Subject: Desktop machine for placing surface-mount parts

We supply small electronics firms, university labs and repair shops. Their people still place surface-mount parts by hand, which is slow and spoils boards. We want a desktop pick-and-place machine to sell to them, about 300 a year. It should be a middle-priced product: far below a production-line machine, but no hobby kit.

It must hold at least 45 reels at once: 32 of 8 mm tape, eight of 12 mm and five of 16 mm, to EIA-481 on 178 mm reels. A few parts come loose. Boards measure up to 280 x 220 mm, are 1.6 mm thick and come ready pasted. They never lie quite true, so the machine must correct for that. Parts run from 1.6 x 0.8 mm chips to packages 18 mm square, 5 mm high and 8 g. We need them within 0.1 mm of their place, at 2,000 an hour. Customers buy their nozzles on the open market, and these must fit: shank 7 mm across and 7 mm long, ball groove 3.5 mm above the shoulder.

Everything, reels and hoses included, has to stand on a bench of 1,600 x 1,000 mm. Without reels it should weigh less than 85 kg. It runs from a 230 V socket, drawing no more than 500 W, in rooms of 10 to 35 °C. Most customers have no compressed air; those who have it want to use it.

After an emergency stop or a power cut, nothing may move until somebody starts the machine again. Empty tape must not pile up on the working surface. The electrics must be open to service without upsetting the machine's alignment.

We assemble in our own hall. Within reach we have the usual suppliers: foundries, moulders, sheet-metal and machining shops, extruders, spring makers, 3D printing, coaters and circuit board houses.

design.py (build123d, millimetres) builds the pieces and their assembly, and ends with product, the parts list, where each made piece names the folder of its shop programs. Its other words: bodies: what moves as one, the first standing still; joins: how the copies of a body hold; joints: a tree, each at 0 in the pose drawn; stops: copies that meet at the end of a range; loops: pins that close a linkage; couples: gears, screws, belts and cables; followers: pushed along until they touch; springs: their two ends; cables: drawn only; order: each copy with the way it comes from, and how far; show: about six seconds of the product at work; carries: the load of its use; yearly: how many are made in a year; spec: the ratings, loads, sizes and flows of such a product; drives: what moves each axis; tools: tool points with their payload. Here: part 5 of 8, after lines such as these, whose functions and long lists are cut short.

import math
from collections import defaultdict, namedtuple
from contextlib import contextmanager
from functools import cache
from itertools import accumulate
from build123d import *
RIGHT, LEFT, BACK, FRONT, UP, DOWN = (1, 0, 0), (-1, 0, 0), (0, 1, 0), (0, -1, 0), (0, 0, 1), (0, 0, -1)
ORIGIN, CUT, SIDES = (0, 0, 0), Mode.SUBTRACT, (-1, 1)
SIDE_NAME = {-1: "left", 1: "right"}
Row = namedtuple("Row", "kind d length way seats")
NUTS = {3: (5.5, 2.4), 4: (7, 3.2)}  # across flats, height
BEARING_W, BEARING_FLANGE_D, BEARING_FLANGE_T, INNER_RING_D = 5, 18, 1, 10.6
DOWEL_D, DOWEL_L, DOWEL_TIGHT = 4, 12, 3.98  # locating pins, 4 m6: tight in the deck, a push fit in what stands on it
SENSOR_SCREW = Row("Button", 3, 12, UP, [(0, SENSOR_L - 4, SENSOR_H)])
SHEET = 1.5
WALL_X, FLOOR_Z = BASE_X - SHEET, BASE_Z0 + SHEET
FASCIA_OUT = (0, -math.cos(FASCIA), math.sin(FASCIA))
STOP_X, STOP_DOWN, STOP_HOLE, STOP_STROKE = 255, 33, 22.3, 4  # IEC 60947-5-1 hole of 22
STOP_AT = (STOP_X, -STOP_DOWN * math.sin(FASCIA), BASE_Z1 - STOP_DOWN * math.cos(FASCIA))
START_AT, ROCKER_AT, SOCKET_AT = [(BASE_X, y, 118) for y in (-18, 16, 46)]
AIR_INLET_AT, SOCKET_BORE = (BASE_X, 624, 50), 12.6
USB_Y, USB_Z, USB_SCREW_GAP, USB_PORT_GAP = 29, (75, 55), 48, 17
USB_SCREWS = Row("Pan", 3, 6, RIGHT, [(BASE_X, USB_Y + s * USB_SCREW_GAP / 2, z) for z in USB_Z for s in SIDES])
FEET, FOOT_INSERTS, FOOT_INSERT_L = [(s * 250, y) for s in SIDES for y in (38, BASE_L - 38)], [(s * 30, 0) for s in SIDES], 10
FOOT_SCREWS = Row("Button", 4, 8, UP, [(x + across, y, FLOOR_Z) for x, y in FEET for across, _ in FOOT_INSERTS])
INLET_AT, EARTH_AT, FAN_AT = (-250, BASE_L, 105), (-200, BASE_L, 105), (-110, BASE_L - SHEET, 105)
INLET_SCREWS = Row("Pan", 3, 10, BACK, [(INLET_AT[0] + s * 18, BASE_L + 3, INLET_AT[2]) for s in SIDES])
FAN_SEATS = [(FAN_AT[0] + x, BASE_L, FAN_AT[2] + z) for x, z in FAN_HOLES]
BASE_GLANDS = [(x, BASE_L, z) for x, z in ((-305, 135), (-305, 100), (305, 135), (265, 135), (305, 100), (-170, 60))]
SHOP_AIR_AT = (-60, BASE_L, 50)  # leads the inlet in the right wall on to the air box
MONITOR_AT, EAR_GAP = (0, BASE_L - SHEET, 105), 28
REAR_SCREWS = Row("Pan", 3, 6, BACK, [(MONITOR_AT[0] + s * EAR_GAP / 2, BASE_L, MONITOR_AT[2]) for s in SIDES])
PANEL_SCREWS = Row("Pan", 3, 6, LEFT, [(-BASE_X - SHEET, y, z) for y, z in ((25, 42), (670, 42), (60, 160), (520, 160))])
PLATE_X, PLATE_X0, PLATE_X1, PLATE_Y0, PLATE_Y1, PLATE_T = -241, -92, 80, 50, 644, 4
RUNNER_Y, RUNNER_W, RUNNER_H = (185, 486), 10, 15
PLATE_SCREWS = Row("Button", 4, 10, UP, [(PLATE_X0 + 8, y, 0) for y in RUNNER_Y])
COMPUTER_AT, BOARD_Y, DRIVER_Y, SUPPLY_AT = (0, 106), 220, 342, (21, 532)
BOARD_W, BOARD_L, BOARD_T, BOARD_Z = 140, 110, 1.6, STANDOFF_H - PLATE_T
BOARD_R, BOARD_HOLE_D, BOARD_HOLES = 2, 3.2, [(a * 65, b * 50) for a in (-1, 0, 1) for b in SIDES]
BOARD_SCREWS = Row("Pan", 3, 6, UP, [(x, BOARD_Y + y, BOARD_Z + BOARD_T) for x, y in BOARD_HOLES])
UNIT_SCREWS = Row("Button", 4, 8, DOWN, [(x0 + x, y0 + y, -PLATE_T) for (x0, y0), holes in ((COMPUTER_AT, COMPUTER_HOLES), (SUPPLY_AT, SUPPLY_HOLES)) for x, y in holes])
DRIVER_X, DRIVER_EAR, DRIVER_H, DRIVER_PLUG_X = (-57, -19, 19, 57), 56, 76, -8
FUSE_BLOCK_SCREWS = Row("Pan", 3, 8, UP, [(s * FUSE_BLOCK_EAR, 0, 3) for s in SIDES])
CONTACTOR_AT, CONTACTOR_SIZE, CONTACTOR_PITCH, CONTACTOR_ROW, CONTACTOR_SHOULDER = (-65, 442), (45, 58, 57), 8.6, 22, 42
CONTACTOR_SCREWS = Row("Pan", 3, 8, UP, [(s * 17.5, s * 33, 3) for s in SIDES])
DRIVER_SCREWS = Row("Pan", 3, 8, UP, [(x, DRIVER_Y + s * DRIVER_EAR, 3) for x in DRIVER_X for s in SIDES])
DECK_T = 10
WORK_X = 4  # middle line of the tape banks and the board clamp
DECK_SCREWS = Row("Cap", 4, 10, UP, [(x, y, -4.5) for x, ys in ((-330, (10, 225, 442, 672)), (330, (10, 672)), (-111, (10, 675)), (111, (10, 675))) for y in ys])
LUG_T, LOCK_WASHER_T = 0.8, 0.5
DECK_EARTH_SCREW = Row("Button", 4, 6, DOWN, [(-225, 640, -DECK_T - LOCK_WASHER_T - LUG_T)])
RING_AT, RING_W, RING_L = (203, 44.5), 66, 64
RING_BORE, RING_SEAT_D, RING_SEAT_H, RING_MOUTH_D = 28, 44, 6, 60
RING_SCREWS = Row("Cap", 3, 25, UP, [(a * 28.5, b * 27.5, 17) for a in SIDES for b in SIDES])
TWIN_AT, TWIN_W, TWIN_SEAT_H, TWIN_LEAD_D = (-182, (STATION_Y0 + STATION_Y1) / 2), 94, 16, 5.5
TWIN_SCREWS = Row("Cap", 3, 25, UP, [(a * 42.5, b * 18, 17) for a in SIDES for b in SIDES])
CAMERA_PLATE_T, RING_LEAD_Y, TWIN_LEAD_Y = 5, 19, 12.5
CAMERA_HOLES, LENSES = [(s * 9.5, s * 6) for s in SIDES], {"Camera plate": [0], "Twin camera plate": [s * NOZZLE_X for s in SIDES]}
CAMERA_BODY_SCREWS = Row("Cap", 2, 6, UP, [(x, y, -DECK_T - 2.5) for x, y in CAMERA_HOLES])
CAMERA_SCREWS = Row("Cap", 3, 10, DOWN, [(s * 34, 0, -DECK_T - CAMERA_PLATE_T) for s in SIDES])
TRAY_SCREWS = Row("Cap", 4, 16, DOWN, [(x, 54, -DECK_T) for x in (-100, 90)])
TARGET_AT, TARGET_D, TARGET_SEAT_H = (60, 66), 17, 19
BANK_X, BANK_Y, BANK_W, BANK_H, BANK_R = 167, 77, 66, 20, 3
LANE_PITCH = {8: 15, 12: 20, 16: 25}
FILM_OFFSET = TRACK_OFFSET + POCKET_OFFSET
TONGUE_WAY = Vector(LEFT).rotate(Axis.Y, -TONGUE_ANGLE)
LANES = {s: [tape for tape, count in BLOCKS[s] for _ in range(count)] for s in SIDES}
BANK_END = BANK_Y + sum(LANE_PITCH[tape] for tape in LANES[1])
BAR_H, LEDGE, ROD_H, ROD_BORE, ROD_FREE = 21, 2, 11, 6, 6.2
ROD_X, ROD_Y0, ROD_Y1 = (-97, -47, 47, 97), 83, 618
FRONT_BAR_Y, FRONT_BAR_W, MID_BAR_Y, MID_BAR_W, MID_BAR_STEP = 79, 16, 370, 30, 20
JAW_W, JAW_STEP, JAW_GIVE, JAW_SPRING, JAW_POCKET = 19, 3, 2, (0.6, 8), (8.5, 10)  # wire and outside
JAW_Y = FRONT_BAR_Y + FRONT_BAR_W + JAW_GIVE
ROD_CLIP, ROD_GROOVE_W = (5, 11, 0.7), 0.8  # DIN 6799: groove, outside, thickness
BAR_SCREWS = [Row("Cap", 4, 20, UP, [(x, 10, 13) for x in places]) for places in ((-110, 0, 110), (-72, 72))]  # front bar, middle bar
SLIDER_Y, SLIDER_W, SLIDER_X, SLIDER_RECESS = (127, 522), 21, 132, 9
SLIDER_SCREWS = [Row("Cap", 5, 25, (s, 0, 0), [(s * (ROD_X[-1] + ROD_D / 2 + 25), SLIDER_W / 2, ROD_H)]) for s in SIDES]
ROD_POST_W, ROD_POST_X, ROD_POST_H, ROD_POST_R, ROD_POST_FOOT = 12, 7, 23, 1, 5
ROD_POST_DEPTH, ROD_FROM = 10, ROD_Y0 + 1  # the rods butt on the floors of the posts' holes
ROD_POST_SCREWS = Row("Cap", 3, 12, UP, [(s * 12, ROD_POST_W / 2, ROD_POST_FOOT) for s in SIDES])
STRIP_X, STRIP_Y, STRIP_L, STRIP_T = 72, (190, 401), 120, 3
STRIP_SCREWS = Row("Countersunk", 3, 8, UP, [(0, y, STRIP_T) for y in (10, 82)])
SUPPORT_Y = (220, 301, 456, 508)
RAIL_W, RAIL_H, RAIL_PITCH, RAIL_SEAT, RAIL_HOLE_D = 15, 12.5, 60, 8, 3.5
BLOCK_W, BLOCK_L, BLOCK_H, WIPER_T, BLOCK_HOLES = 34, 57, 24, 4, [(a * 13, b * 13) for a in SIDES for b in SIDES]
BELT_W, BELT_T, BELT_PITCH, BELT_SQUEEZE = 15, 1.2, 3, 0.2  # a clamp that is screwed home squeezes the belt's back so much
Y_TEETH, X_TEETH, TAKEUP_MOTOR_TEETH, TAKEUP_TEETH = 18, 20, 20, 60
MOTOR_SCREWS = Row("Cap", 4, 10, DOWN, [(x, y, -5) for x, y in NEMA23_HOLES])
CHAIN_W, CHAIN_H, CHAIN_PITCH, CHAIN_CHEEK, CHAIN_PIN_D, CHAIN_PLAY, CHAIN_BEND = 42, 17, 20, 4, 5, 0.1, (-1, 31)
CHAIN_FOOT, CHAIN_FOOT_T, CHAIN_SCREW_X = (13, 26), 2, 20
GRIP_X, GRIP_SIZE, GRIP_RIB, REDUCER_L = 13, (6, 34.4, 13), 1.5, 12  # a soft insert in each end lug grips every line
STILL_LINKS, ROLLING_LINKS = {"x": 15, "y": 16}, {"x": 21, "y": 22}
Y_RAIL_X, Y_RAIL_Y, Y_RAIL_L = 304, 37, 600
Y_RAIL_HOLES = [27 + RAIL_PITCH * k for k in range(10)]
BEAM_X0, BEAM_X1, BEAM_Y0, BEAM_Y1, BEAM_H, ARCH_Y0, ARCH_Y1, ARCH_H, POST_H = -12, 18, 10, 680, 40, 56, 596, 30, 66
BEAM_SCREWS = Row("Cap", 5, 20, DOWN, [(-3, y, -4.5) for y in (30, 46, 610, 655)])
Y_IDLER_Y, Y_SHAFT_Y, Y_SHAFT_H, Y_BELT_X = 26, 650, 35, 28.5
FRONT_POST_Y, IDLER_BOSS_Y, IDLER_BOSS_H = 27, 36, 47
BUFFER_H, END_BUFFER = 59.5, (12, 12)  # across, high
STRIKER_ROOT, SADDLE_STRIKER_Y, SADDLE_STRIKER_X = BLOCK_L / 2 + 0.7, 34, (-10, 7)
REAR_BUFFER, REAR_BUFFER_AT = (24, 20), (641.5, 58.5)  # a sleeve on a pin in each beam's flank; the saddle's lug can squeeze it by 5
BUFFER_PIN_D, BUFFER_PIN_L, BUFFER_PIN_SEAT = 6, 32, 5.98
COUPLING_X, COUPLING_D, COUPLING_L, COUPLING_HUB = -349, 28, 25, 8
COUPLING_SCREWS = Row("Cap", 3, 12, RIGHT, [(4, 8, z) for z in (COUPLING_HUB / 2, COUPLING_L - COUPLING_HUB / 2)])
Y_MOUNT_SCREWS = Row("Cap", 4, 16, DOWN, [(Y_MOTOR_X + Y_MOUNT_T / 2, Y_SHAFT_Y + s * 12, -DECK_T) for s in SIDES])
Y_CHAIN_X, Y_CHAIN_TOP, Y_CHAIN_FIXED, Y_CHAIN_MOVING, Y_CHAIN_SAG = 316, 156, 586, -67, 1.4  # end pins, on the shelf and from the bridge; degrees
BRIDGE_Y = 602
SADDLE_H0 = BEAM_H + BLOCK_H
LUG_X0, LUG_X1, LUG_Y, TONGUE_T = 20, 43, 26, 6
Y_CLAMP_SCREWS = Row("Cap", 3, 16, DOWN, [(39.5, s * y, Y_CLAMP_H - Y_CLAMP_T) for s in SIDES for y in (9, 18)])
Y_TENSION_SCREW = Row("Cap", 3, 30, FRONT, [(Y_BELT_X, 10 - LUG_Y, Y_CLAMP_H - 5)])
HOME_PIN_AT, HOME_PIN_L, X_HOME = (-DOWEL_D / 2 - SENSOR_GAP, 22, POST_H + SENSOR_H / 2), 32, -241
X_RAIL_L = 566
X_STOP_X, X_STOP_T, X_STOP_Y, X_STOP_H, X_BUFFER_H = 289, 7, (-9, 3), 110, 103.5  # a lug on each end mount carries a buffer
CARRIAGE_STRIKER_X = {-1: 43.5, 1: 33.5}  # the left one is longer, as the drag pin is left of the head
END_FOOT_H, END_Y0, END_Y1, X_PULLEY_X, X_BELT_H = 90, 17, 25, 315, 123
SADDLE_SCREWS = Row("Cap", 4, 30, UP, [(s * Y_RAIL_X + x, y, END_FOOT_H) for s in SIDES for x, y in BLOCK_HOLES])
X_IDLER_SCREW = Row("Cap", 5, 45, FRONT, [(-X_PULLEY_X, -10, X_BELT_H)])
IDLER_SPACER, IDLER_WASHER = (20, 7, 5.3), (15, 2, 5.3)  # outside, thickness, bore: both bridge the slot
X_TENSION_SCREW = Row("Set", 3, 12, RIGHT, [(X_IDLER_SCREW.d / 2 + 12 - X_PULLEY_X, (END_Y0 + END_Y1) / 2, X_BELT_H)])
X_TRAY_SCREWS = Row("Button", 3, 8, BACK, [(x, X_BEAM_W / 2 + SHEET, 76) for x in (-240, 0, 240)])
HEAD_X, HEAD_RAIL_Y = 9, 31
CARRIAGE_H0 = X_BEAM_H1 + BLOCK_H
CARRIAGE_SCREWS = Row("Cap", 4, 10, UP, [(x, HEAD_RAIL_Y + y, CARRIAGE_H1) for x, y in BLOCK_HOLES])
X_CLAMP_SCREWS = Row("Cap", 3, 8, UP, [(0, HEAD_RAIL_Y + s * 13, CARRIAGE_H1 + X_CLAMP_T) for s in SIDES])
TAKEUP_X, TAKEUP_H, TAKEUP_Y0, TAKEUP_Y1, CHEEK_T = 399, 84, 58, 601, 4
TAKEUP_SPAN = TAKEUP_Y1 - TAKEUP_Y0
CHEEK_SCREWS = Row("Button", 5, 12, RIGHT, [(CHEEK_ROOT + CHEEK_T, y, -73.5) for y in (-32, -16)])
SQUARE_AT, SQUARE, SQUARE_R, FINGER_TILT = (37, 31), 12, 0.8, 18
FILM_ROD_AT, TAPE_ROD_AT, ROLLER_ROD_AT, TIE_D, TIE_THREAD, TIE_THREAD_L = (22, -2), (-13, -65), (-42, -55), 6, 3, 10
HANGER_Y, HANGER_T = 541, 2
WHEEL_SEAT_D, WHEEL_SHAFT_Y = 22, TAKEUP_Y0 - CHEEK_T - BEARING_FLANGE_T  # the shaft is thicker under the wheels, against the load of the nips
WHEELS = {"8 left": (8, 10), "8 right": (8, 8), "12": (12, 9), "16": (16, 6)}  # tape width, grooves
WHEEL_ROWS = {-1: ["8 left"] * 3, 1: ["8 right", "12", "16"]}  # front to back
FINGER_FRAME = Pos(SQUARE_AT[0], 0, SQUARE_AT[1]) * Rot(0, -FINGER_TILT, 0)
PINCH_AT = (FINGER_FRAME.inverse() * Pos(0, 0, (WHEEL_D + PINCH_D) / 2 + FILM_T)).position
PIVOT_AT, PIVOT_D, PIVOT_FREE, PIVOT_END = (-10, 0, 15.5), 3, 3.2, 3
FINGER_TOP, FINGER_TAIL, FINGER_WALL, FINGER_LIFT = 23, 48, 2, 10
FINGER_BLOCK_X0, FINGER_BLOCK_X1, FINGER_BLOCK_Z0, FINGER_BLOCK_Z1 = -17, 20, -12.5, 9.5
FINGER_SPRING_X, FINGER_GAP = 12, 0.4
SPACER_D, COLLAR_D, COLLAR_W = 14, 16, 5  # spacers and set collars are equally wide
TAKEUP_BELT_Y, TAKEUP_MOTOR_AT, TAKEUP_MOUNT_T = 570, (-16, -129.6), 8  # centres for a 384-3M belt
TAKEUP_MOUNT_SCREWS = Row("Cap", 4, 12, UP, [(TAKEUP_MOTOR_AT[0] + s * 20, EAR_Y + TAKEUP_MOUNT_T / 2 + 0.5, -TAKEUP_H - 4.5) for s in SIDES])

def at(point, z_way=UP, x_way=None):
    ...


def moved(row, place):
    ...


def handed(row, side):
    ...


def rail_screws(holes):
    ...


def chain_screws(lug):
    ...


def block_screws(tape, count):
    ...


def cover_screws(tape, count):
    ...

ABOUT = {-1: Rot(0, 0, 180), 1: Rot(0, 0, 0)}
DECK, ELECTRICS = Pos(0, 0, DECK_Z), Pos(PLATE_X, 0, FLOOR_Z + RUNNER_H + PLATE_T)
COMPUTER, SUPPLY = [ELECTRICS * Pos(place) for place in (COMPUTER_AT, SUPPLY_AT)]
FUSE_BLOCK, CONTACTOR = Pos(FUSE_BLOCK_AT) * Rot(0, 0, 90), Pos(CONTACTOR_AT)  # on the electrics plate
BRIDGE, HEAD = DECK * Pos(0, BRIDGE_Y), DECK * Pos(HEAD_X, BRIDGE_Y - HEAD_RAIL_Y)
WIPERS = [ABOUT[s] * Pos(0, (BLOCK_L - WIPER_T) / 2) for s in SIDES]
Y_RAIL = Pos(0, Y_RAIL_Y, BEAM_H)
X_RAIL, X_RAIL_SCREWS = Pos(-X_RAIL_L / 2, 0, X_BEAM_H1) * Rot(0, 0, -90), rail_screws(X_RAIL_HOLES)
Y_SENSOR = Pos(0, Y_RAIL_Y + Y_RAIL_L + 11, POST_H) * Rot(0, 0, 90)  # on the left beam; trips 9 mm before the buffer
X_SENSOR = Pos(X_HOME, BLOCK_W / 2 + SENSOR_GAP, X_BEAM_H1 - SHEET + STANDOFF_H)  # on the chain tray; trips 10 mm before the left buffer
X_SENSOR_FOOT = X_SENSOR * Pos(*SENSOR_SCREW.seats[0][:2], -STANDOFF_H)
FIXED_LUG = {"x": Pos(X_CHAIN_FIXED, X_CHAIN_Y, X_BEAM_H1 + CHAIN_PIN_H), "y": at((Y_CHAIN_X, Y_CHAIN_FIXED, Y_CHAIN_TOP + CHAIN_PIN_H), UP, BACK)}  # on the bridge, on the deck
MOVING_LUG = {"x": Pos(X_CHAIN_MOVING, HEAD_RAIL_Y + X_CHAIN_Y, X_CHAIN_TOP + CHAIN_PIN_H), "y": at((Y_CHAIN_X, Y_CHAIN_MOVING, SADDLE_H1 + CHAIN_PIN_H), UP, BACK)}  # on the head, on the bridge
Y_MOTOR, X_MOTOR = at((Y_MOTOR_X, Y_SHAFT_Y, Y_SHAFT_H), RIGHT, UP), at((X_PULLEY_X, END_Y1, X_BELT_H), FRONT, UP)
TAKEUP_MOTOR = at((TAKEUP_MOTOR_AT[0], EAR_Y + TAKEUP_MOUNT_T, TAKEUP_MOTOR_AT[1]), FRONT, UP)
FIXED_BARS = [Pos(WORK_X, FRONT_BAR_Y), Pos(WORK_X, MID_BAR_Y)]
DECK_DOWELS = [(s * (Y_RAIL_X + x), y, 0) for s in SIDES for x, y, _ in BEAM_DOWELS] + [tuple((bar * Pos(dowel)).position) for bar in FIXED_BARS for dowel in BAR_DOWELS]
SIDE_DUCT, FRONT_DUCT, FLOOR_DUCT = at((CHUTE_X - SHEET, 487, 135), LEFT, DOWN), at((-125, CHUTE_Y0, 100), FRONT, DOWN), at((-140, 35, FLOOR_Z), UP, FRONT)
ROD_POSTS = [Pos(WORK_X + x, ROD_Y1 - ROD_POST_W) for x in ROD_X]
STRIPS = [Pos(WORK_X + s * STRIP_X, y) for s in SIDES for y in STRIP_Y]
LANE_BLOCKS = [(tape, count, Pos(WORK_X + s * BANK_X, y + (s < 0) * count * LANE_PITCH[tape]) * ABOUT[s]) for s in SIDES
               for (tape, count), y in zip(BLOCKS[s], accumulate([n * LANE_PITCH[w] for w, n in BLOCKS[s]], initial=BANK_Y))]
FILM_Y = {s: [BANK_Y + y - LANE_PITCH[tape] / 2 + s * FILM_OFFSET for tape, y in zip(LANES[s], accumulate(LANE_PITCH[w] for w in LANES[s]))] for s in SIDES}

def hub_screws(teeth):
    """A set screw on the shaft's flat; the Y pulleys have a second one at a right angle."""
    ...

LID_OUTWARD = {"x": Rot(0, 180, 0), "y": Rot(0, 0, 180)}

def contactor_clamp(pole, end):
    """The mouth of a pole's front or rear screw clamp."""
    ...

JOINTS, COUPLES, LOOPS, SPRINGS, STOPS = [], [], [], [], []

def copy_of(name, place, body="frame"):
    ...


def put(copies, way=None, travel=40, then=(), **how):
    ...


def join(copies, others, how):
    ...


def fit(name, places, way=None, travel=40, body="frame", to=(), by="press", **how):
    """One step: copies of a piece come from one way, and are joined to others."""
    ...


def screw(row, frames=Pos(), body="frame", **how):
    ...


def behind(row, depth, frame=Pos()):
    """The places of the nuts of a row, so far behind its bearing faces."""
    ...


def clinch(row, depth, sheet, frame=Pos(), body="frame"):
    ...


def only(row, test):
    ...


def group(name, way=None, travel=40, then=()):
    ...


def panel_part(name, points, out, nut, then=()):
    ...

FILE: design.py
def bearing(place, way, housing, body):
    """A flanged bearing, whose flange's outer face lies at the place and looks the way it comes from."""
    place = Pos(place.position) * at(ORIGIN, -Vector(way))
    rings = [copy_of("Bearing F688 outer ring", place), copy_of("Bearing F688 inner ring", place, body)]
    put(rings, way, 8)
    join(rings[:1], housing, "press")
    return rings[1:]


def pulley(teeth, place, way, body, travel=30):
    copies = fit(f"Pulley {teeth}T", place, way, travel, body)
    for row in hub_screws(teeth):
        screw(row, place, body)
    return copies[0]


def guide(name, place, block_at, row, on, body, side=1):
    """A rail with its block; the block is pushed aside for the screws that it covers."""
    middle = place * Pos(0, block_at)
    rail, wipers = [copy_of(name, place, on)], [copy_of("Guide wiper", middle * wiper, body) for wiper in WIPERS]
    block = [copy_of("Guide block", middle * ABOUT[side], body), *wipers]
    put(rail + block, UP)
    for covered, how in ((False, {}), (True, {"aside": {part: list(moved(row._replace(way=(0, -100, 0)), place).way) for part in block}})):
        some = only(row, lambda x, y, z: (abs(y - block_at) < BLOCK_L / 2 + 4) == covered)
        screw(some, place, on, **how)
        fit("Rail plug", [place * Pos(0, y, RAIL_H - 1.2) for _, y, _ in some.seats], UP, 5, on, to=rail, **how)


def sensor(place, way, body="frame", **how):
    fit("Proximity switch", place, way, 20, body)
    screw(SENSOR_SCREW, place, body, **how)


def joint(name, kind, on, place, axis, reach=None, **more):
    JOINTS.append({"name": name, "type": kind, "on": on, "moves": more.pop("moves", name), "at": list(place.position), "axis": list(axis), **({"range": reach} if reach else {}), **more})


def spot(frame, x, y, z):
    return tuple((frame * Pos(x, y, z)).position)


CHAIN_ENDS = {"x": (("bridge", BRIDGE * FIXED_LUG["x"]), ("head", HEAD * MOVING_LUG["x"])), "y": (("frame", DECK * FIXED_LUG["y"]), ("bridge", BRIDGE * MOVING_LUG["y"]))}
CHAIN_ROOT = {axis: lug * LID_OUTWARD[axis] * Pos(STILL_LINKS[axis] * CHAIN_PITCH, 0) for axis, ((_, lug), _) in CHAIN_ENDS.items()}


def chain_bends(axis, travel=0):
    """The angle at the pin of each rolling link when the axis has travelled so far: the bow lies where the last link meets the moving lug."""
    end, sweep = (CHAIN_ROOT[axis].inverse() * CHAIN_ENDS[axis][1][1]).position, 180 + Y_CHAIN_SAG * (axis == "y")
    straight, bend = 0, CHAIN_BEND[1]
    for _ in range(30):
        ways = [min(max((k - straight) * bend, 0), sweep) for k in range(ROLLING_LINKS[axis])]
        reach, rise = [CHAIN_PITCH * sum(part(math.radians(way)) for way in ways) for part in (math.cos, math.sin)]
        straight, bend = straight + (end.X - travel - reach) / (2 * CHAIN_PITCH), bend * rise / -end.Z
    return [way - before for before, way in zip([0] + ways, ways)]


def drag_chain(axis, **how):
    """Lays a chain link by link and screws its lugs down. Gives the body and place of each rolling link."""
    (on, fixed), (carrier, moving) = CHAIN_ENDS[axis]
    run = fit(f"{axis.upper()} chain run", fixed, UP, 20, on)
    screw(chain_screws(fixed), body=on)
    pin, links = CHAIN_ROOT[axis], []
    for k, bend in enumerate(chain_bends(axis), 1):
        body, place = f"{axis} link {k}", pin * Rot(0, bend, 0)
        fit("Chain link", place, body=body, in_place="opened")
        joint(body, "hinge", on, place, place.y_axis.direction, [round(end - bend, 2) for end in (CHAIN_BEND[0] * (k > 1), CHAIN_BEND[1])], limp=True)
        links.append((body, place))
        on, pin = body, place * Pos(CHAIN_PITCH, 0)
    end = fit("Chain lug", moving, body=carrier, in_place="opened")
    screw(chain_screws(moving), body=carrier, **how)
    for (body, lug), holder in zip(CHAIN_ENDS[axis], (run, end)):
        fit(f"{axis.upper()} line grip", lug * Pos(GRIP_X, 0) * LID_OUTWARD[axis], UP, 15, body, to=holder)
    LOOPS.append({"between": [on, carrier], "at": list(moving.position), "axis": list(moving.y_axis.direction)})
    return links


# Base: sheets with their pressed nuts, MIG welded, then powder coated
with group("base floor"):
    floor = fit("Base floor", Pos())
    clinch(only(DECK_SCREWS, lambda x, y, z: abs(x) < 300 and y > 600), DECK_T + SHEET - 4.5, floor, DECK)
    fit("Earth stud", at(EARTH_AT, FRONT), BACK, 15, to=floor)
with group("base front", FRONT):
    fascia = fit("Base front", Pos(), to=floor, by="weld")
    clinch(only(DECK_SCREWS, lambda x, y, z: abs(x) < 300 and y < 600), DECK_T + SHEET - 4.5, fascia, DECK)
for s in SIDES:
    with group(f"base {SIDE_NAME[s]} side", (s, 0, 0)):
        wall = fit(f"Base side {SIDE_NAME[s]}", Pos(), to=floor + fascia, by="weld")
        clinch(only(DECK_SCREWS, lambda x, y, z: s * x > 300), DECK_T + SHEET - 4.5, wall, DECK)
        if s < 0:
            clinch(PANEL_SCREWS, 2 * SHEET, wall)
fit("Plate runner", [ELECTRICS * Pos(0, y) for y in RUNNER_Y], UP, 5, to=floor, by="weld", then=[(30, 0, 0), (0, 0, 160)])  # in under the left wall's flange
chute_ends = fit("Chute frame", Pos(), LEFT, to=wall, by="weld") + fit("Chute end", Pos(), UP, 160, to=floor, by="weld")
fit("Chute bearer", Pos(), UP, 160, to=floor, by="weld")
fit("Waste chute", Pos(), UP, 120, to=chute_ends, by="weld")
fit("Base foot", [Pos(foot) for foot in FEET], DOWN, 10)
screw(FOOT_SCREWS)

fit("Mains inlet", at(INLET_AT, BACK, RIGHT), BACK, 50)
screw(INLET_SCREWS)
fit("Nut M3", behind(INLET_SCREWS, 3 + SHEET), FRONT, 30, then=[(0, 0, 100)])
INLET_EARTH = at(EARTH_AT, FRONT, DOWN) * Pos(0, 0, SHEET + LOCK_WASHER_T)  # under a nut of its own
BOND_EARTH = at(EARTH_AT, FRONT, (1, 0, -1)) * Pos(0, 0, SHEET + LOCK_WASHER_T + LUG_T + NUTS[4][1])
fit("Toothed washer", at(EARTH_AT, FRONT) * Pos(0, 0, SHEET), FRONT, 30, then=[(0, 0, 100)])
for place in (INLET_EARTH, BOND_EARTH):
    fit("Earth lug", place, FRONT, 30, then=[(0, 0, 100)])
    fit("Nut M4", place * Pos(0, 0, LUG_T), FRONT, 30, then=[(0, 0, 100)])
fit("Fan", at(FAN_AT, FRONT, RIGHT), FRONT)
fit("Fan screw", [at(seat, BACK) for seat in FAN_SEATS], BACK, 15)
panel_part("Cable gland", BASE_GLANDS, BACK, "Gland nut")
fit("Stop legend disc", at(STOP_AT, FASCIA_OUT), FASCIA_OUT)
put([copy_of("Stop button body", at(STOP_AT, FASCIA_OUT)), copy_of("Stop button mushroom", at(STOP_AT, FASCIA_OUT), "stop button")], FASCIA_OUT)
fit("Stop contact block", at(Vector(STOP_AT) - Vector(FASCIA_OUT) * SHEET, -Vector(FASCIA_OUT), RIGHT), -Vector(FASCIA_OUT), 25, then=[(PLATE_X - STOP_X, 0, 0), (0, 37, 0), (0, 0, 120)])
joint("stop button", "slide", "frame", Pos(STOP_AT), FASCIA_OUT, [-STOP_STROKE, 0], holds_by=["Stop button body-1", "Stop button mushroom-1"])  # a twist releases it
put([copy_of("Mains switch", at(ROCKER_AT, RIGHT, UP)), copy_of("Mains rocker", at(ROCKER_AT, RIGHT, UP), "mains switch")], RIGHT)
join(["Mains switch-1"], wall, "snap")
joint("mains switch", "hinge", "frame", Pos(ROCKER_AT), BACK, [-18, 0], holds_by=["Mains switch-1", "Mains rocker-1"])
panel_part("Start button", [START_AT], RIGHT, "Panel nut M19", then=[(0, 68, 0), (0, 0, 100)])
put([copy_of(name, at(SOCKET_AT, RIGHT)) for name in ("Round socket", "Round socket insert")], RIGHT)
fit("Panel nut M16", at((WALL_X, *SOCKET_AT[1:]), LEFT), LEFT, 30)
panel_part("Bulkhead fitting", [AIR_INLET_AT], RIGHT, "Panel nut M12")
fit("USB socket", [at((WALL_X, USB_Y, z), RIGHT, UP) for z in USB_Z], LEFT, 35, then=[(-420, 10, 0), (0, 0, 50), (-120, 0, 0), (0, 30, 0), (0, 0, 120)])
screw(USB_SCREWS)
panel_part("Bulkhead fitting", [SHOP_AIR_AT], BACK, "Panel nut M12")
fit("Monitor socket", at(MONITOR_AT, FRONT, RIGHT), FRONT, 30, then=[(0, 0, 100)])
screw(REAR_SCREWS)
for place, way, sheet in ((FLOOR_DUCT, UP, floor), (FRONT_DUCT, FRONT, ["Waste chute-1"]), (SIDE_DUCT, LEFT, chute_ends[1:])):
    fit("Wiring duct", place, way, 10, to=sheet, by="glue", then=[(0, 8, 0), (0, 0, 160)])
with group("electrics", LEFT, 190):
    plate = fit("Electrics plate", ELECTRICS)
    fit("Standoff M3x8", [ELECTRICS * Pos(x, BOARD_Y + y, -PLATE_T) for x, y in BOARD_HOLES], DOWN, 10, to=plate)
    fit("Stepper driver", [ELECTRICS * Pos(x, DRIVER_Y) for x in DRIVER_X], UP)
    screw(DRIVER_SCREWS, ELECTRICS)
    fit("Computer", COMPUTER, UP)
    fit("Power supply", SUPPLY, UP)
    screw(UNIT_SCREWS, ELECTRICS)
    fit("Fuse block", ELECTRICS * FUSE_BLOCK, UP)
    screw(FUSE_BLOCK_SCREWS, ELECTRICS * FUSE_BLOCK)
    contactor = fit("Contactor", ELECTRICS * CONTACTOR, UP)
    screw(CONTACTOR_SCREWS, ELECTRICS * CONTACTOR)
    fit("Inrush limiter", ELECTRICS * CONTACTOR * Pos(contactor_clamp("first", -1)) * Pos(CONTACTOR_PITCH / 2, 0), UP, 10, to=contactor, by="clamp")
    fit("Controller board", ELECTRICS * Pos(0, BOARD_Y, BOARD_Z), UP)
    screw(BOARD_SCREWS, ELECTRICS)
screw(PLATE_SCREWS, ELECTRICS)
fit("Service panel", Pos(), LEFT, 25)
screw(PANEL_SCREWS)

# Deck, with all that is screwed to it from below
with group("deck", UP, 100):
    deck = fit("Deck", DECK)
    fit("Locating pin", [DECK * Pos(x, y, -DOWEL_L / 2) for x, y, _ in DECK_DOWELS], UP, DOWEL_L, to=deck)
    DECK_EARTH = DECK * at((*DECK_EARTH_SCREW.seats[0][:2], -DECK_T), DOWN, RIGHT)
    fit("Toothed washer", DECK_EARTH, DOWN, 10)
    fit("Earth lug", DECK_EARTH * Pos(0, 0, LOCK_WASHER_T), DOWN, 10)
    screw(DECK_EARTH_SCREW, DECK)
    beams = {s: fit(f"Y beam {SIDE_NAME[s]}", DECK * Pos(s * Y_RAIL_X, 0), UP) for s in SIDES}
    for s in SIDES:
        screw(handed(BEAM_SCREWS, s), DECK * Pos(s * Y_RAIL_X, 0))
    fit("Y motor mount", DECK, UP)
    screw(Y_MOUNT_SCREWS, DECK)
    tray = fit("Chip tray", DECK, UP)
    screw(TRAY_SCREWS, DECK)
    for (name, lenses), station in zip(LENSES.items(), (RING_AT, TWIN_AT)):
        with group(name.lower(), DOWN):
            axes = [DECK * Pos(station) * Pos(x, 0) for x in lenses]
            fit(name, DECK * Pos(station))
            fit("Part camera", [axis * Pos(0, 0, -DECK_T - CAMERA_PLATE_T) for axis in axes], DOWN)
            screw(CAMERA_BODY_SCREWS, axes)
    screw(CAMERA_SCREWS, [DECK * Pos(RING_AT), DECK * Pos(TWIN_AT)])
screw(DECK_SCREWS, DECK)
fit("Calibration target", DECK * Pos(*TARGET_AT, TARGET_SEAT_H), UP, to=tray, by="glue")
housing = fit("Ring light housing", DECK * Pos(RING_AT), UP)
screw(RING_SCREWS, DECK * Pos(RING_AT))
fit("Camera window", DECK * Pos(*RING_AT, RING_SEAT_H), UP, to=housing, by="glue")
fit("Ring light", DECK * Pos(*RING_AT, RING_SEAT_H), UP, to=housing, by="glue")
housing = fit("Twin camera housing", DECK * Pos(TWIN_AT), UP)
screw(TWIN_SCREWS, DECK * Pos(TWIN_AT))
fit("Twin light", DECK * Pos(*TWIN_AT, TWIN_SEAT_H), UP, to=housing, by="glue")

# Tape banks
for (tape, count), name in {(8, 5): "Lane block 8 left", (8, 8): "Lane block 8 right", (12, 3): "Lane block 12", (16, 3): "Lane block 16"}.items():
    blocks = [DECK * place for *kind, place in LANE_BLOCKS if kind == [tape, count]]
    fit(name, blocks[::2], UP)
    if blocks[1::2]:
        fit(name, blocks[1::2], UP)
    screw(block_screws(tape, count), blocks)
    fit(f"Tape cover {tape}", [block * Pos(0, lane * LANE_PITCH[tape]) for block in blocks for lane in range(count)],
        Vector(spot(blocks[0], *-TONGUE_WAY)) - blocks[0].position, 15)
    screw(cover_screws(tape, count), blocks)

# Board clamp
fixed = fit("Front bar", DECK * FIXED_BARS[0], UP) + fit("Middle bar", DECK * FIXED_BARS[1], UP)
for row, bar in zip(BAR_SCREWS, FIXED_BARS):
    screw(row, DECK * bar)
strips = fit("Support strip", [DECK * strip for strip in STRIPS], UP)
screw(STRIP_SCREWS, [DECK * strip for strip in STRIPS])
CLAMPS = {"board clamp": (SLIDER_Y[0], JAW_Y + JAW_W + ROD_CLIP[2], MID_BAR_Y), "tray clamp": (SLIDER_Y[1], MID_BAR_Y + MID_BAR_W, ROD_Y1 - ROD_POST_W)}
for name, (y, *_) in CLAMPS.items():
    fit("Sliding bar", DECK * Pos(WORK_X, y), UP, body=name)
with group("sprung jaw", UP):
    jaw = fit("Sprung jaw", DECK * Pos(WORK_X, JAW_Y), body="board jaw")
    seats = [DECK * at((WORK_X + x, JAW_Y - JAW_GIVE, ROD_H), BACK) for x in ROD_X[::3]]
    SPRINGS += [{"copy": spring, "from": ["frame", list(seat.position)], "to": ["board jaw", list(spot(seat, 0, 0, JAW_GIVE + JAW_POCKET[1]))]}
                for spring, seat in zip(fit("Jaw spring", seats, FRONT, 20), seats)]
rods = fit("Clamp rod", [DECK * at((WORK_X + x, ROD_FROM, ROD_H), BACK) for x in ROD_X], BACK, ROD_Y1 - ROD_Y0, to=fixed[:1], by="glue")
clips = [fit("Jaw clip", DECK * at((WORK_X + x, JAW_Y + JAW_W, ROD_H), BACK, DOWN), UP, 20, to=[rod], by="snap")[0] for x, rod in zip(ROD_X[::3], rods[::3])]
joint("board jaw", "slide", "frame", DECK * Pos(WORK_X, JAW_Y, ROD_H), BACK, [-JAW_GIVE, 0])
STOPS += [{"joint": "board jaw", "at": end, "between": [*jaw, stop]} for end, stop in ((-JAW_GIVE, fixed[0]), (0, clips[0]))]
fit("Rod post", [DECK * post for post in ROD_POSTS], BACK, 20)
screw(ROD_POST_SCREWS, [DECK * post for post in ROD_POSTS])
for name, (y, first, last) in CLAMPS.items():
    locks = [fit("Lock screw", DECK * Pos(WORK_X, y) * at(row.seats[0], row.way), row.way, row.length + 9, name, then=[(0, 0, 80)])[0] for row in SLIDER_SCREWS]
    joint(name, "slide", "frame", DECK * Pos(WORK_X, y, ROD_H), BACK, [first - y, last - SLIDER_W - y], holds_by=[locks[-1], rods[-1]])
for k, place in enumerate(DECK * Pos(WORK_X + s * STRIP_X, y, STRIP_T) for s in SIDES for y in SUPPORT_Y):
    name = f"board support {k + 1}"
    with group(name, UP):
        fit("Support magnet", place, DOWN, 5, name, to=fit("Board support", place, body=name), by="glue")
    joint(name, "slide", "frame", place, UP, [0, 20], loose=True)  # its magnet holds it anywhere on a strip

# Y axis: guides, cross shaft, idlers, belts, motor, saddles
y_pulleys, shaft_rings = {}, []
for s in SIDES:
    frame, out, body = DECK * Pos(s * Y_RAIL_X, 0), (s, 0, 0), f"{SIDE_NAME[s]} y idler"
    guide("Y rail", frame * Y_RAIL, BRIDGE_Y - Y_RAIL_Y, rail_screws(Y_RAIL_HOLES), "frame", "bridge", s)
    front = fit("Front buffer", frame * at((0, FRONT_POST_Y, BUFFER_H), FRONT), BACK, 2, to=beams[s], by="glue")
    flank = frame * at((s * BEAM_X1, *REAR_BUFFER_AT), out)
    buffers = front + fit("Rear buffer", flank, out, 25, to=fit("Buffer pin", flank * Pos(0, 0, REAR_BUFFER[1] - BUFFER_PIN_L), out, 15, to=beams[s]), by="glue")
    rings, rear_rings = [[bearing(frame * Pos(s * x, y, Y_SHAFT_H), (way * s, 0, 0), beams[s], shaft)[0] for x, way in ((BEAM_X0, -1), (BEAM_X1, 1))]
                         for y, shaft in ((Y_IDLER_Y, body), (Y_SHAFT_Y, "cross shaft"))]
    shaft_rings += rear_rings
    fit("Y idler shaft", frame * at((s * BEAM_X0, Y_IDLER_Y, Y_SHAFT_H), out, (0, s, 0)), out, 60, body, to=rings, by="glue")
    screw(handed(Row("Button", 5, 8, LEFT, [(BEAM_X0, Y_IDLER_Y, Y_SHAFT_H)]), s), frame, body)
    y_pulleys[s] = pulley(Y_TEETH, frame * at((s * Y_BELT_X, Y_IDLER_Y, Y_SHAFT_H), out, (0, s, 0)), out, body)
    joint(body, "hinge", "frame", frame * Pos(0, Y_IDLER_Y, Y_SHAFT_H), RIGHT)
Y_RANGE = [FRONT_POST_Y + END_BUFFER[1] + SADDLE_STRIKER_Y - BRIDGE_Y, REAR_BUFFER_AT[0] - REAR_BUFFER[0] / 2 - LUG_Y - BRIDGE_Y]
STOPS += [{"joint": "y axis", "at": end, "between": ["Y saddle right-1", buffer]} for end, buffer in zip(Y_RANGE, buffers)]
joint("y axis", "slide", "frame", BRIDGE * Pos(0, 0, SADDLE_H0), BACK, Y_RANGE, moves="bridge")
joint("cross shaft", "hinge", "frame", DECK * Pos(0, Y_SHAFT_Y, Y_SHAFT_H), RIGHT)

CROSS_FLAT = Vector(BACK).rotate(Axis.X, 4 * 360 / Y_TEETH)  # the way its flats look, in line with a groove of the pulleys
fit("Cross shaft", DECK * at((COUPLING_X - 11, Y_SHAFT_Y, Y_SHAFT_H), RIGHT, CROSS_FLAT), RIGHT, 720, "cross shaft", to=shaft_rings, by="glue")
y_drivers = {s: pulley(Y_TEETH, DECK * at((s * (Y_RAIL_X + Y_BELT_X), Y_SHAFT_Y, Y_SHAFT_H), (s, 0, 0), CROSS_FLAT), (s, 0, 0), "cross shaft", 70) for s in SIDES}
COUPLES.append({"follows": "cross shaft", "drive": "y axis", "ratio": -360 / (Y_TEETH * BELT_PITCH), "between": [y_drivers[1], "Y belt clamp-2"], "belt": "Y belt-2"})
for s in SIDES:
    belt = fit("Y belt", DECK * at((s * (Y_RAIL_X + Y_BELT_X), Y_IDLER_Y, Y_SHAFT_H), RIGHT, BACK), in_place="threaded")[0]
    COUPLES.append({"follows": f"{SIDE_NAME[s]} y idler", "drive": "cross shaft", "between": [y_pulleys[s], y_drivers[s]], "belt": belt})
coupling = DECK * at((COUPLING_X, Y_SHAFT_Y, Y_SHAFT_H), LEFT, CROSS_FLAT)
fit("Shaft coupling", coupling, LEFT, 50, "cross shaft", to=["Cross shaft-1", "Y motor shaft-1"], by="clamp")
put([copy_of("Y motor", DECK * Y_MOTOR), copy_of("Y motor shaft", DECK * at(Y_MOTOR.position, RIGHT, CROSS_FLAT), "cross shaft")], LEFT)
screw(MOTOR_SCREWS, DECK * Y_MOTOR)
screw(COUPLING_SCREWS, coupling, "cross shaft")
for s in SIDES:
    saddle = fit(f"Y saddle {SIDE_NAME[s]}", BRIDGE * Pos(s * Y_RAIL_X, 0), UP, body="bridge")
    if s < 0:
        fit("Home pin", BRIDGE * at((-Y_RAIL_X - HOME_PIN_AT[0], *HOME_PIN_AT[1:]), BACK), BACK, 10, "bridge", to=saddle)
    with group(f"{SIDE_NAME[s]} belt ends", DOWN, 3, then=[(s * 26, 0, 0), (0, 0, 100)]):
        ends = BRIDGE * Pos(s * Y_RAIL_X, 0) * ABOUT[s]
        fit("Y belt clamp", ends, body="bridge")
        fit("Y belt tensioner", ends, DOWN, body="bridge")
        screw(Y_TENSION_SCREW, ends, "bridge")
    screw(handed(Y_CLAMP_SCREWS, s), BRIDGE * Pos(s * Y_RAIL_X, 0), "bridge", then=[(s * 20, 0, 0), (0, 0, 120)])
sensor(DECK * Pos(-Y_RAIL_X, 0) * Y_SENSOR, UP)

# Film take-ups
for s in SIDES:
    side, frame, out = SIDE_NAME[s], DECK * Pos(s * TAKEUP_X, 0, TAKEUP_H), (s, 0, 0)
    body, rotor, lanes = f"{side} take-up", f"{side} take-up motor", list(enumerate(zip(LANES[s], FILM_Y[s]), 1))[::-1]
    row_front, row_rear = BANK_Y + s * FILM_OFFSET, BANK_END + s * FILM_OFFSET
    cheeks = {FRONT: (s, frame * Pos(0, TAKEUP_Y0)), BACK: (-s, frame * Pos(0, TAKEUP_Y1) * ABOUT[-1])}

    def along(point, y, way=BACK):
        return frame * at((s * point[0], y, point[1]), way, (-s * TAKEUP_MOTOR_AT[0], 0, -TAKEUP_MOTOR_AT[1]))

    def on_bar(y):
        return frame * Pos(0, y) * ABOUT[s] * FINGER_FRAME

    def collar(y, way):
        fit("Collar", along(ROLLER_ROD_AT, y), way, 90)
        screw(Row("Set", 3, 3, RIGHT, [(COLLAR_D / 2, 0, 0)]), along(ROLLER_ROD_AT, y))

    motor_shaft = along(TAKEUP_MOTOR_AT, TAKEUP_MOTOR.position.Y, FRONT)
    motor = at(motor_shaft.position, FRONT, UP)
    with group(rotor, DOWN, 20):
        fit("Take-up motor mount", Pos(motor.position))
        put([copy_of("Take-up motor", motor), copy_of("Take-up motor shaft", motor_shaft, rotor)], BACK)
        screw(MOTOR_SCREWS, motor)
        small = pulley(TAKEUP_MOTOR_TEETH, along(TAKEUP_MOTOR_AT, TAKEUP_BELT_Y), FRONT, rotor)
    screw(handed(TAKEUP_MOUNT_SCREWS, s), frame)
    with group(body, out, 30, then=[(0, -30, 0), (0, 0, 120)]):
        with group(f"{side} finger bar"):
            bar = fit("Finger bar", frame * Pos(s * SQUARE_AT[0], TAKEUP_Y0, SQUARE_AT[1]) * Rot(0, -s * FINGER_TILT, 0))
            lid = on_bar(0).z_axis.direction
            for lane, (tape, y) in lanes:
                lever = f"{side} finger {lane}"
                fit(f"Finger block {tape}", on_bar(y), FRONT, y - TAKEUP_Y0 + 15, to=bar)
                spring = fit("Finger spring", on_bar(y) * Pos(FINGER_SPRING_X, 0, FINGER_BLOCK_Z1), lid, 10)
                with group(lever, lid, 20):
                    arm = fit(f"Finger {tape}", on_bar(y), body=lever)
                    fit(f"Pinch roller {tape}", on_bar(y) * at(PINCH_AT, BACK), -lid, 20, lever, to=arm, by="snap")  # turns freely in its seats
                joint(lever, "hinge", "frame", on_bar(y) * Pos(PIVOT_AT), (0, s, 0), [0, FINGER_LIFT])
                SPRINGS.append({"copy": spring[0], **{end: [owner, list((on_bar(y) * Pos(FINGER_SPRING_X, 0, z)).position)]
                                                      for end, owner, z in (("from", "frame", FINGER_BLOCK_Z1), ("to", lever, FINGER_TOP - FINGER_WALL))}})
            pivot = fit("Finger pivot", at(spot(on_bar(row_front), *PIVOT_AT), BACK), FRONT, TAKEUP_SPAN)
            fit("E-clip", [at(spot(on_bar(y), *PIVOT_AT), way, -lid) for y, way in ((row_front, FRONT), (row_rear, BACK))], lid, 10, to=pivot, by="snap")
            fit(f"Finger comb {side}", on_bar(0), -lid, 10)
            fit("Film rod hanger", on_bar(HANGER_Y + HANGER_T / 2), BACK, 70)
            fit("Film rod hanger", on_bar(TAKEUP_Y0 + HANGER_T / 2), FRONT, 10)  # screwed to the front cheek, it keeps the nips from turning the bar
            fit("Film rod", along(FILM_ROD_AT, TAKEUP_Y0 + HANGER_T), DOWN)
            screw(Row("Pan", 3, 8, UP, [ORIGIN]), along(FILM_ROD_AT, HANGER_Y + HANGER_T))
        with group(f"{side} film wheels", (-s, 0, -1)):
            shaft = fit("Take-up shaft", along((0, 0), WHEEL_SHAFT_Y), body=body)
            y = row_rear
            for name in WHEEL_ROWS[s][::-1]:
                tape, count = WHEELS[name]
                y -= count * LANE_PITCH[tape]
                fit(f"Film wheel {name}", along((0, 0), y), FRONT, y + count * LANE_PITCH[tape] - TAKEUP_Y0 + 20, body, to=shaft)
            large = pulley(TAKEUP_TEETH, along((0, 0), TAKEUP_BELT_Y, FRONT), BACK, body, 60)
        with group(f"{side} guide rollers", DOWN):
            fit("Roller rod", along(ROLLER_ROD_AT, TAKEUP_Y0))
            collar(row_rear, BACK)
            for lane, (tape, y) in lanes:
                fit(f"Guide roller {tape}", along(ROLLER_ROD_AT, y), FRONT, y - TAKEUP_Y0 + 20)  # turns freely on its rod
                if lane > 1:
                    fit("Roller spacer", along(ROLLER_ROD_AT, y - (LANE_PITCH[tape] + COLLAR_W) / 2), FRONT, y - TAKEUP_Y0 + 20)
            collar(row_front, FRONT)
        fit("Tie rod", along(TAPE_ROD_AT, TAKEUP_Y0), DOWN)
        for way, (kind, place) in cheeks.items():
            cheek = fit(f"Take-up cheek {SIDE_NAME[kind]}", place, way, 20)
            join(bearing(place * Pos(0, -CHEEK_T - BEARING_FLANGE_T), way, cheek, body), shaft, "glue")
            screw(Row("Button", 5, 8, FRONT, [(0, -CHEEK_T - BEARING_FLANGE_T, 0)]), place, body)
            screw(Row("Button", 5, 12, FRONT, [(kind * SQUARE_AT[0], -CHEEK_T, SQUARE_AT[1])]), place)
            screw(Row("Pan", 3, 10, FRONT, [(kind * x, -CHEEK_T, z) for x, z in (TAPE_ROD_AT, ROLLER_ROD_AT, FILM_ROD_AT)[:3 if way == FRONT else 2]]), place)
    for kind, place in cheeks.values():
        screw(handed(CHEEK_SCREWS, kind), place)
    # The closed belt is hung round shaft and tape rod before the rear cheek goes on, and only laid on its pulleys here
    belt = fit("Take-up belt", frame * at((0, TAKEUP_BELT_Y, 0), BACK, (s * TAKEUP_MOTOR_AT[0], 0, TAKEUP_MOTOR_AT[1])), in_place="threaded")[0]
    joint(body, "hinge", "frame", along((0, 0), TAKEUP_BELT_Y), (0, s, 0))
    joint(rotor, "hinge", "frame", motor, (0, s, 0))
    COUPLES.append({"follows": rotor, "drive": body, "between": [small, large], "belt": belt})

# Bridge and X axis
fit("X beam", BRIDGE, UP, body="bridge")
guide("X rail", BRIDGE * X_RAIL, X_RAIL_L / 2 + HEAD_X, X_RAIL_SCREWS, "bridge", "head")
X_RANGE = [s * (X_STOP_X - END_BUFFER[1] - CARRIAGE_STRIKER_X[s]) - HEAD_X for s in SIDES]
joint("x axis", "slide", "bridge", HEAD * Pos(0, HEAD_RAIL_Y, CARRIAGE_H0), RIGHT, X_RANGE, moves="head")
mounts = [fit(name, BRIDGE, UP, body="bridge") for name in ("X idler mount", "X motor mount")]
screw(SADDLE_SCREWS, BRIDGE, "bridge")
for s, mount, end in zip(SIDES, mounts, X_RANGE):
    buffer = fit("X buffer", BRIDGE * at((s * X_STOP_X, sum(X_STOP_Y) / 2, X_BUFFER_H), (s, 0, 0)), (-s, 0, 0), 10, "bridge", to=mount, by="glue")
    STOPS.append({"joint": "x axis", "at": end, "between": ["Head carriage-1", *buffer]})
with group("chain tray", BACK):
    chain_tray = fit("X chain tray", BRIDGE, body="bridge")
    clinch(chain_screws(FIXED_LUG["x"]), CHAIN_FOOT_T + SHEET, chain_tray, BRIDGE, "bridge")
    fit("Standoff M3x8", BRIDGE * X_SENSOR_FOOT, DOWN, 10, "bridge", to=chain_tray)
screw(X_TRAY_SCREWS, BRIDGE, "bridge")
sensor(BRIDGE * X_SENSOR, UP, "bridge")
put([copy_of("X motor", BRIDGE * X_MOTOR * Rot(0, 0, -90), "bridge"), copy_of("X motor shaft", BRIDGE * X_MOTOR, "x pulley")], BACK)
screw(MOTOR_SCREWS, BRIDGE * X_MOTOR, "bridge")
x_pulley = pulley(X_TEETH, BRIDGE * at((X_PULLEY_X, 0, X_BELT_H), BACK, UP), FRONT, "x pulley")
idler = BRIDGE * at((-X_PULLEY_X, 0, X_BELT_H), BACK)
fit("X idler spacer", idler * Pos(0, 0, 10), FRONT, body="bridge")
put([copy_of("X idler sleeve", idler * Pos(0, 0, -10), "bridge"), copy_of("X idler", idler, "x idler")], FRONT)
screw(X_IDLER_SCREW, BRIDGE, "bridge")
fit("X idler washer", idler * Pos(0, 0, END_Y1), BACK, 20, "bridge")
fit("Lock nut M5", idler * Pos(0, 0, END_Y1 + IDLER_WASHER[1]), BACK, 20, "bridge")
screw(X_TENSION_SCREW, BRIDGE, "bridge")
joint("x pulley", "hinge", "bridge", BRIDGE * X_MOTOR, BACK)
joint("x idler", "hinge", "bridge", idler, BACK)
fit("Head carriage", HEAD, UP, body="head")
screw(CARRIAGE_SCREWS, HEAD, "head")
fit("X belt", BRIDGE * at((-X_PULLEY_X, 0, X_BELT_H), BACK, RIGHT), body="bridge", in_place="threaded")
fit("X belt clamp", HEAD, UP, 8, "head")
screw(X_CLAMP_SCREWS, HEAD, "head")
COUPLES += [{"follows": "x pulley", "drive": "x axis", "ratio": -360 / (X_TEETH * BELT_PITCH), "between": [x_pulley, "X belt clamp-1"], "belt": "X belt-1"},
            {"follows": "x idler", "drive": "x pulley", "between": ["X idler-1", x_pulley], "belt": "X belt-1"}]
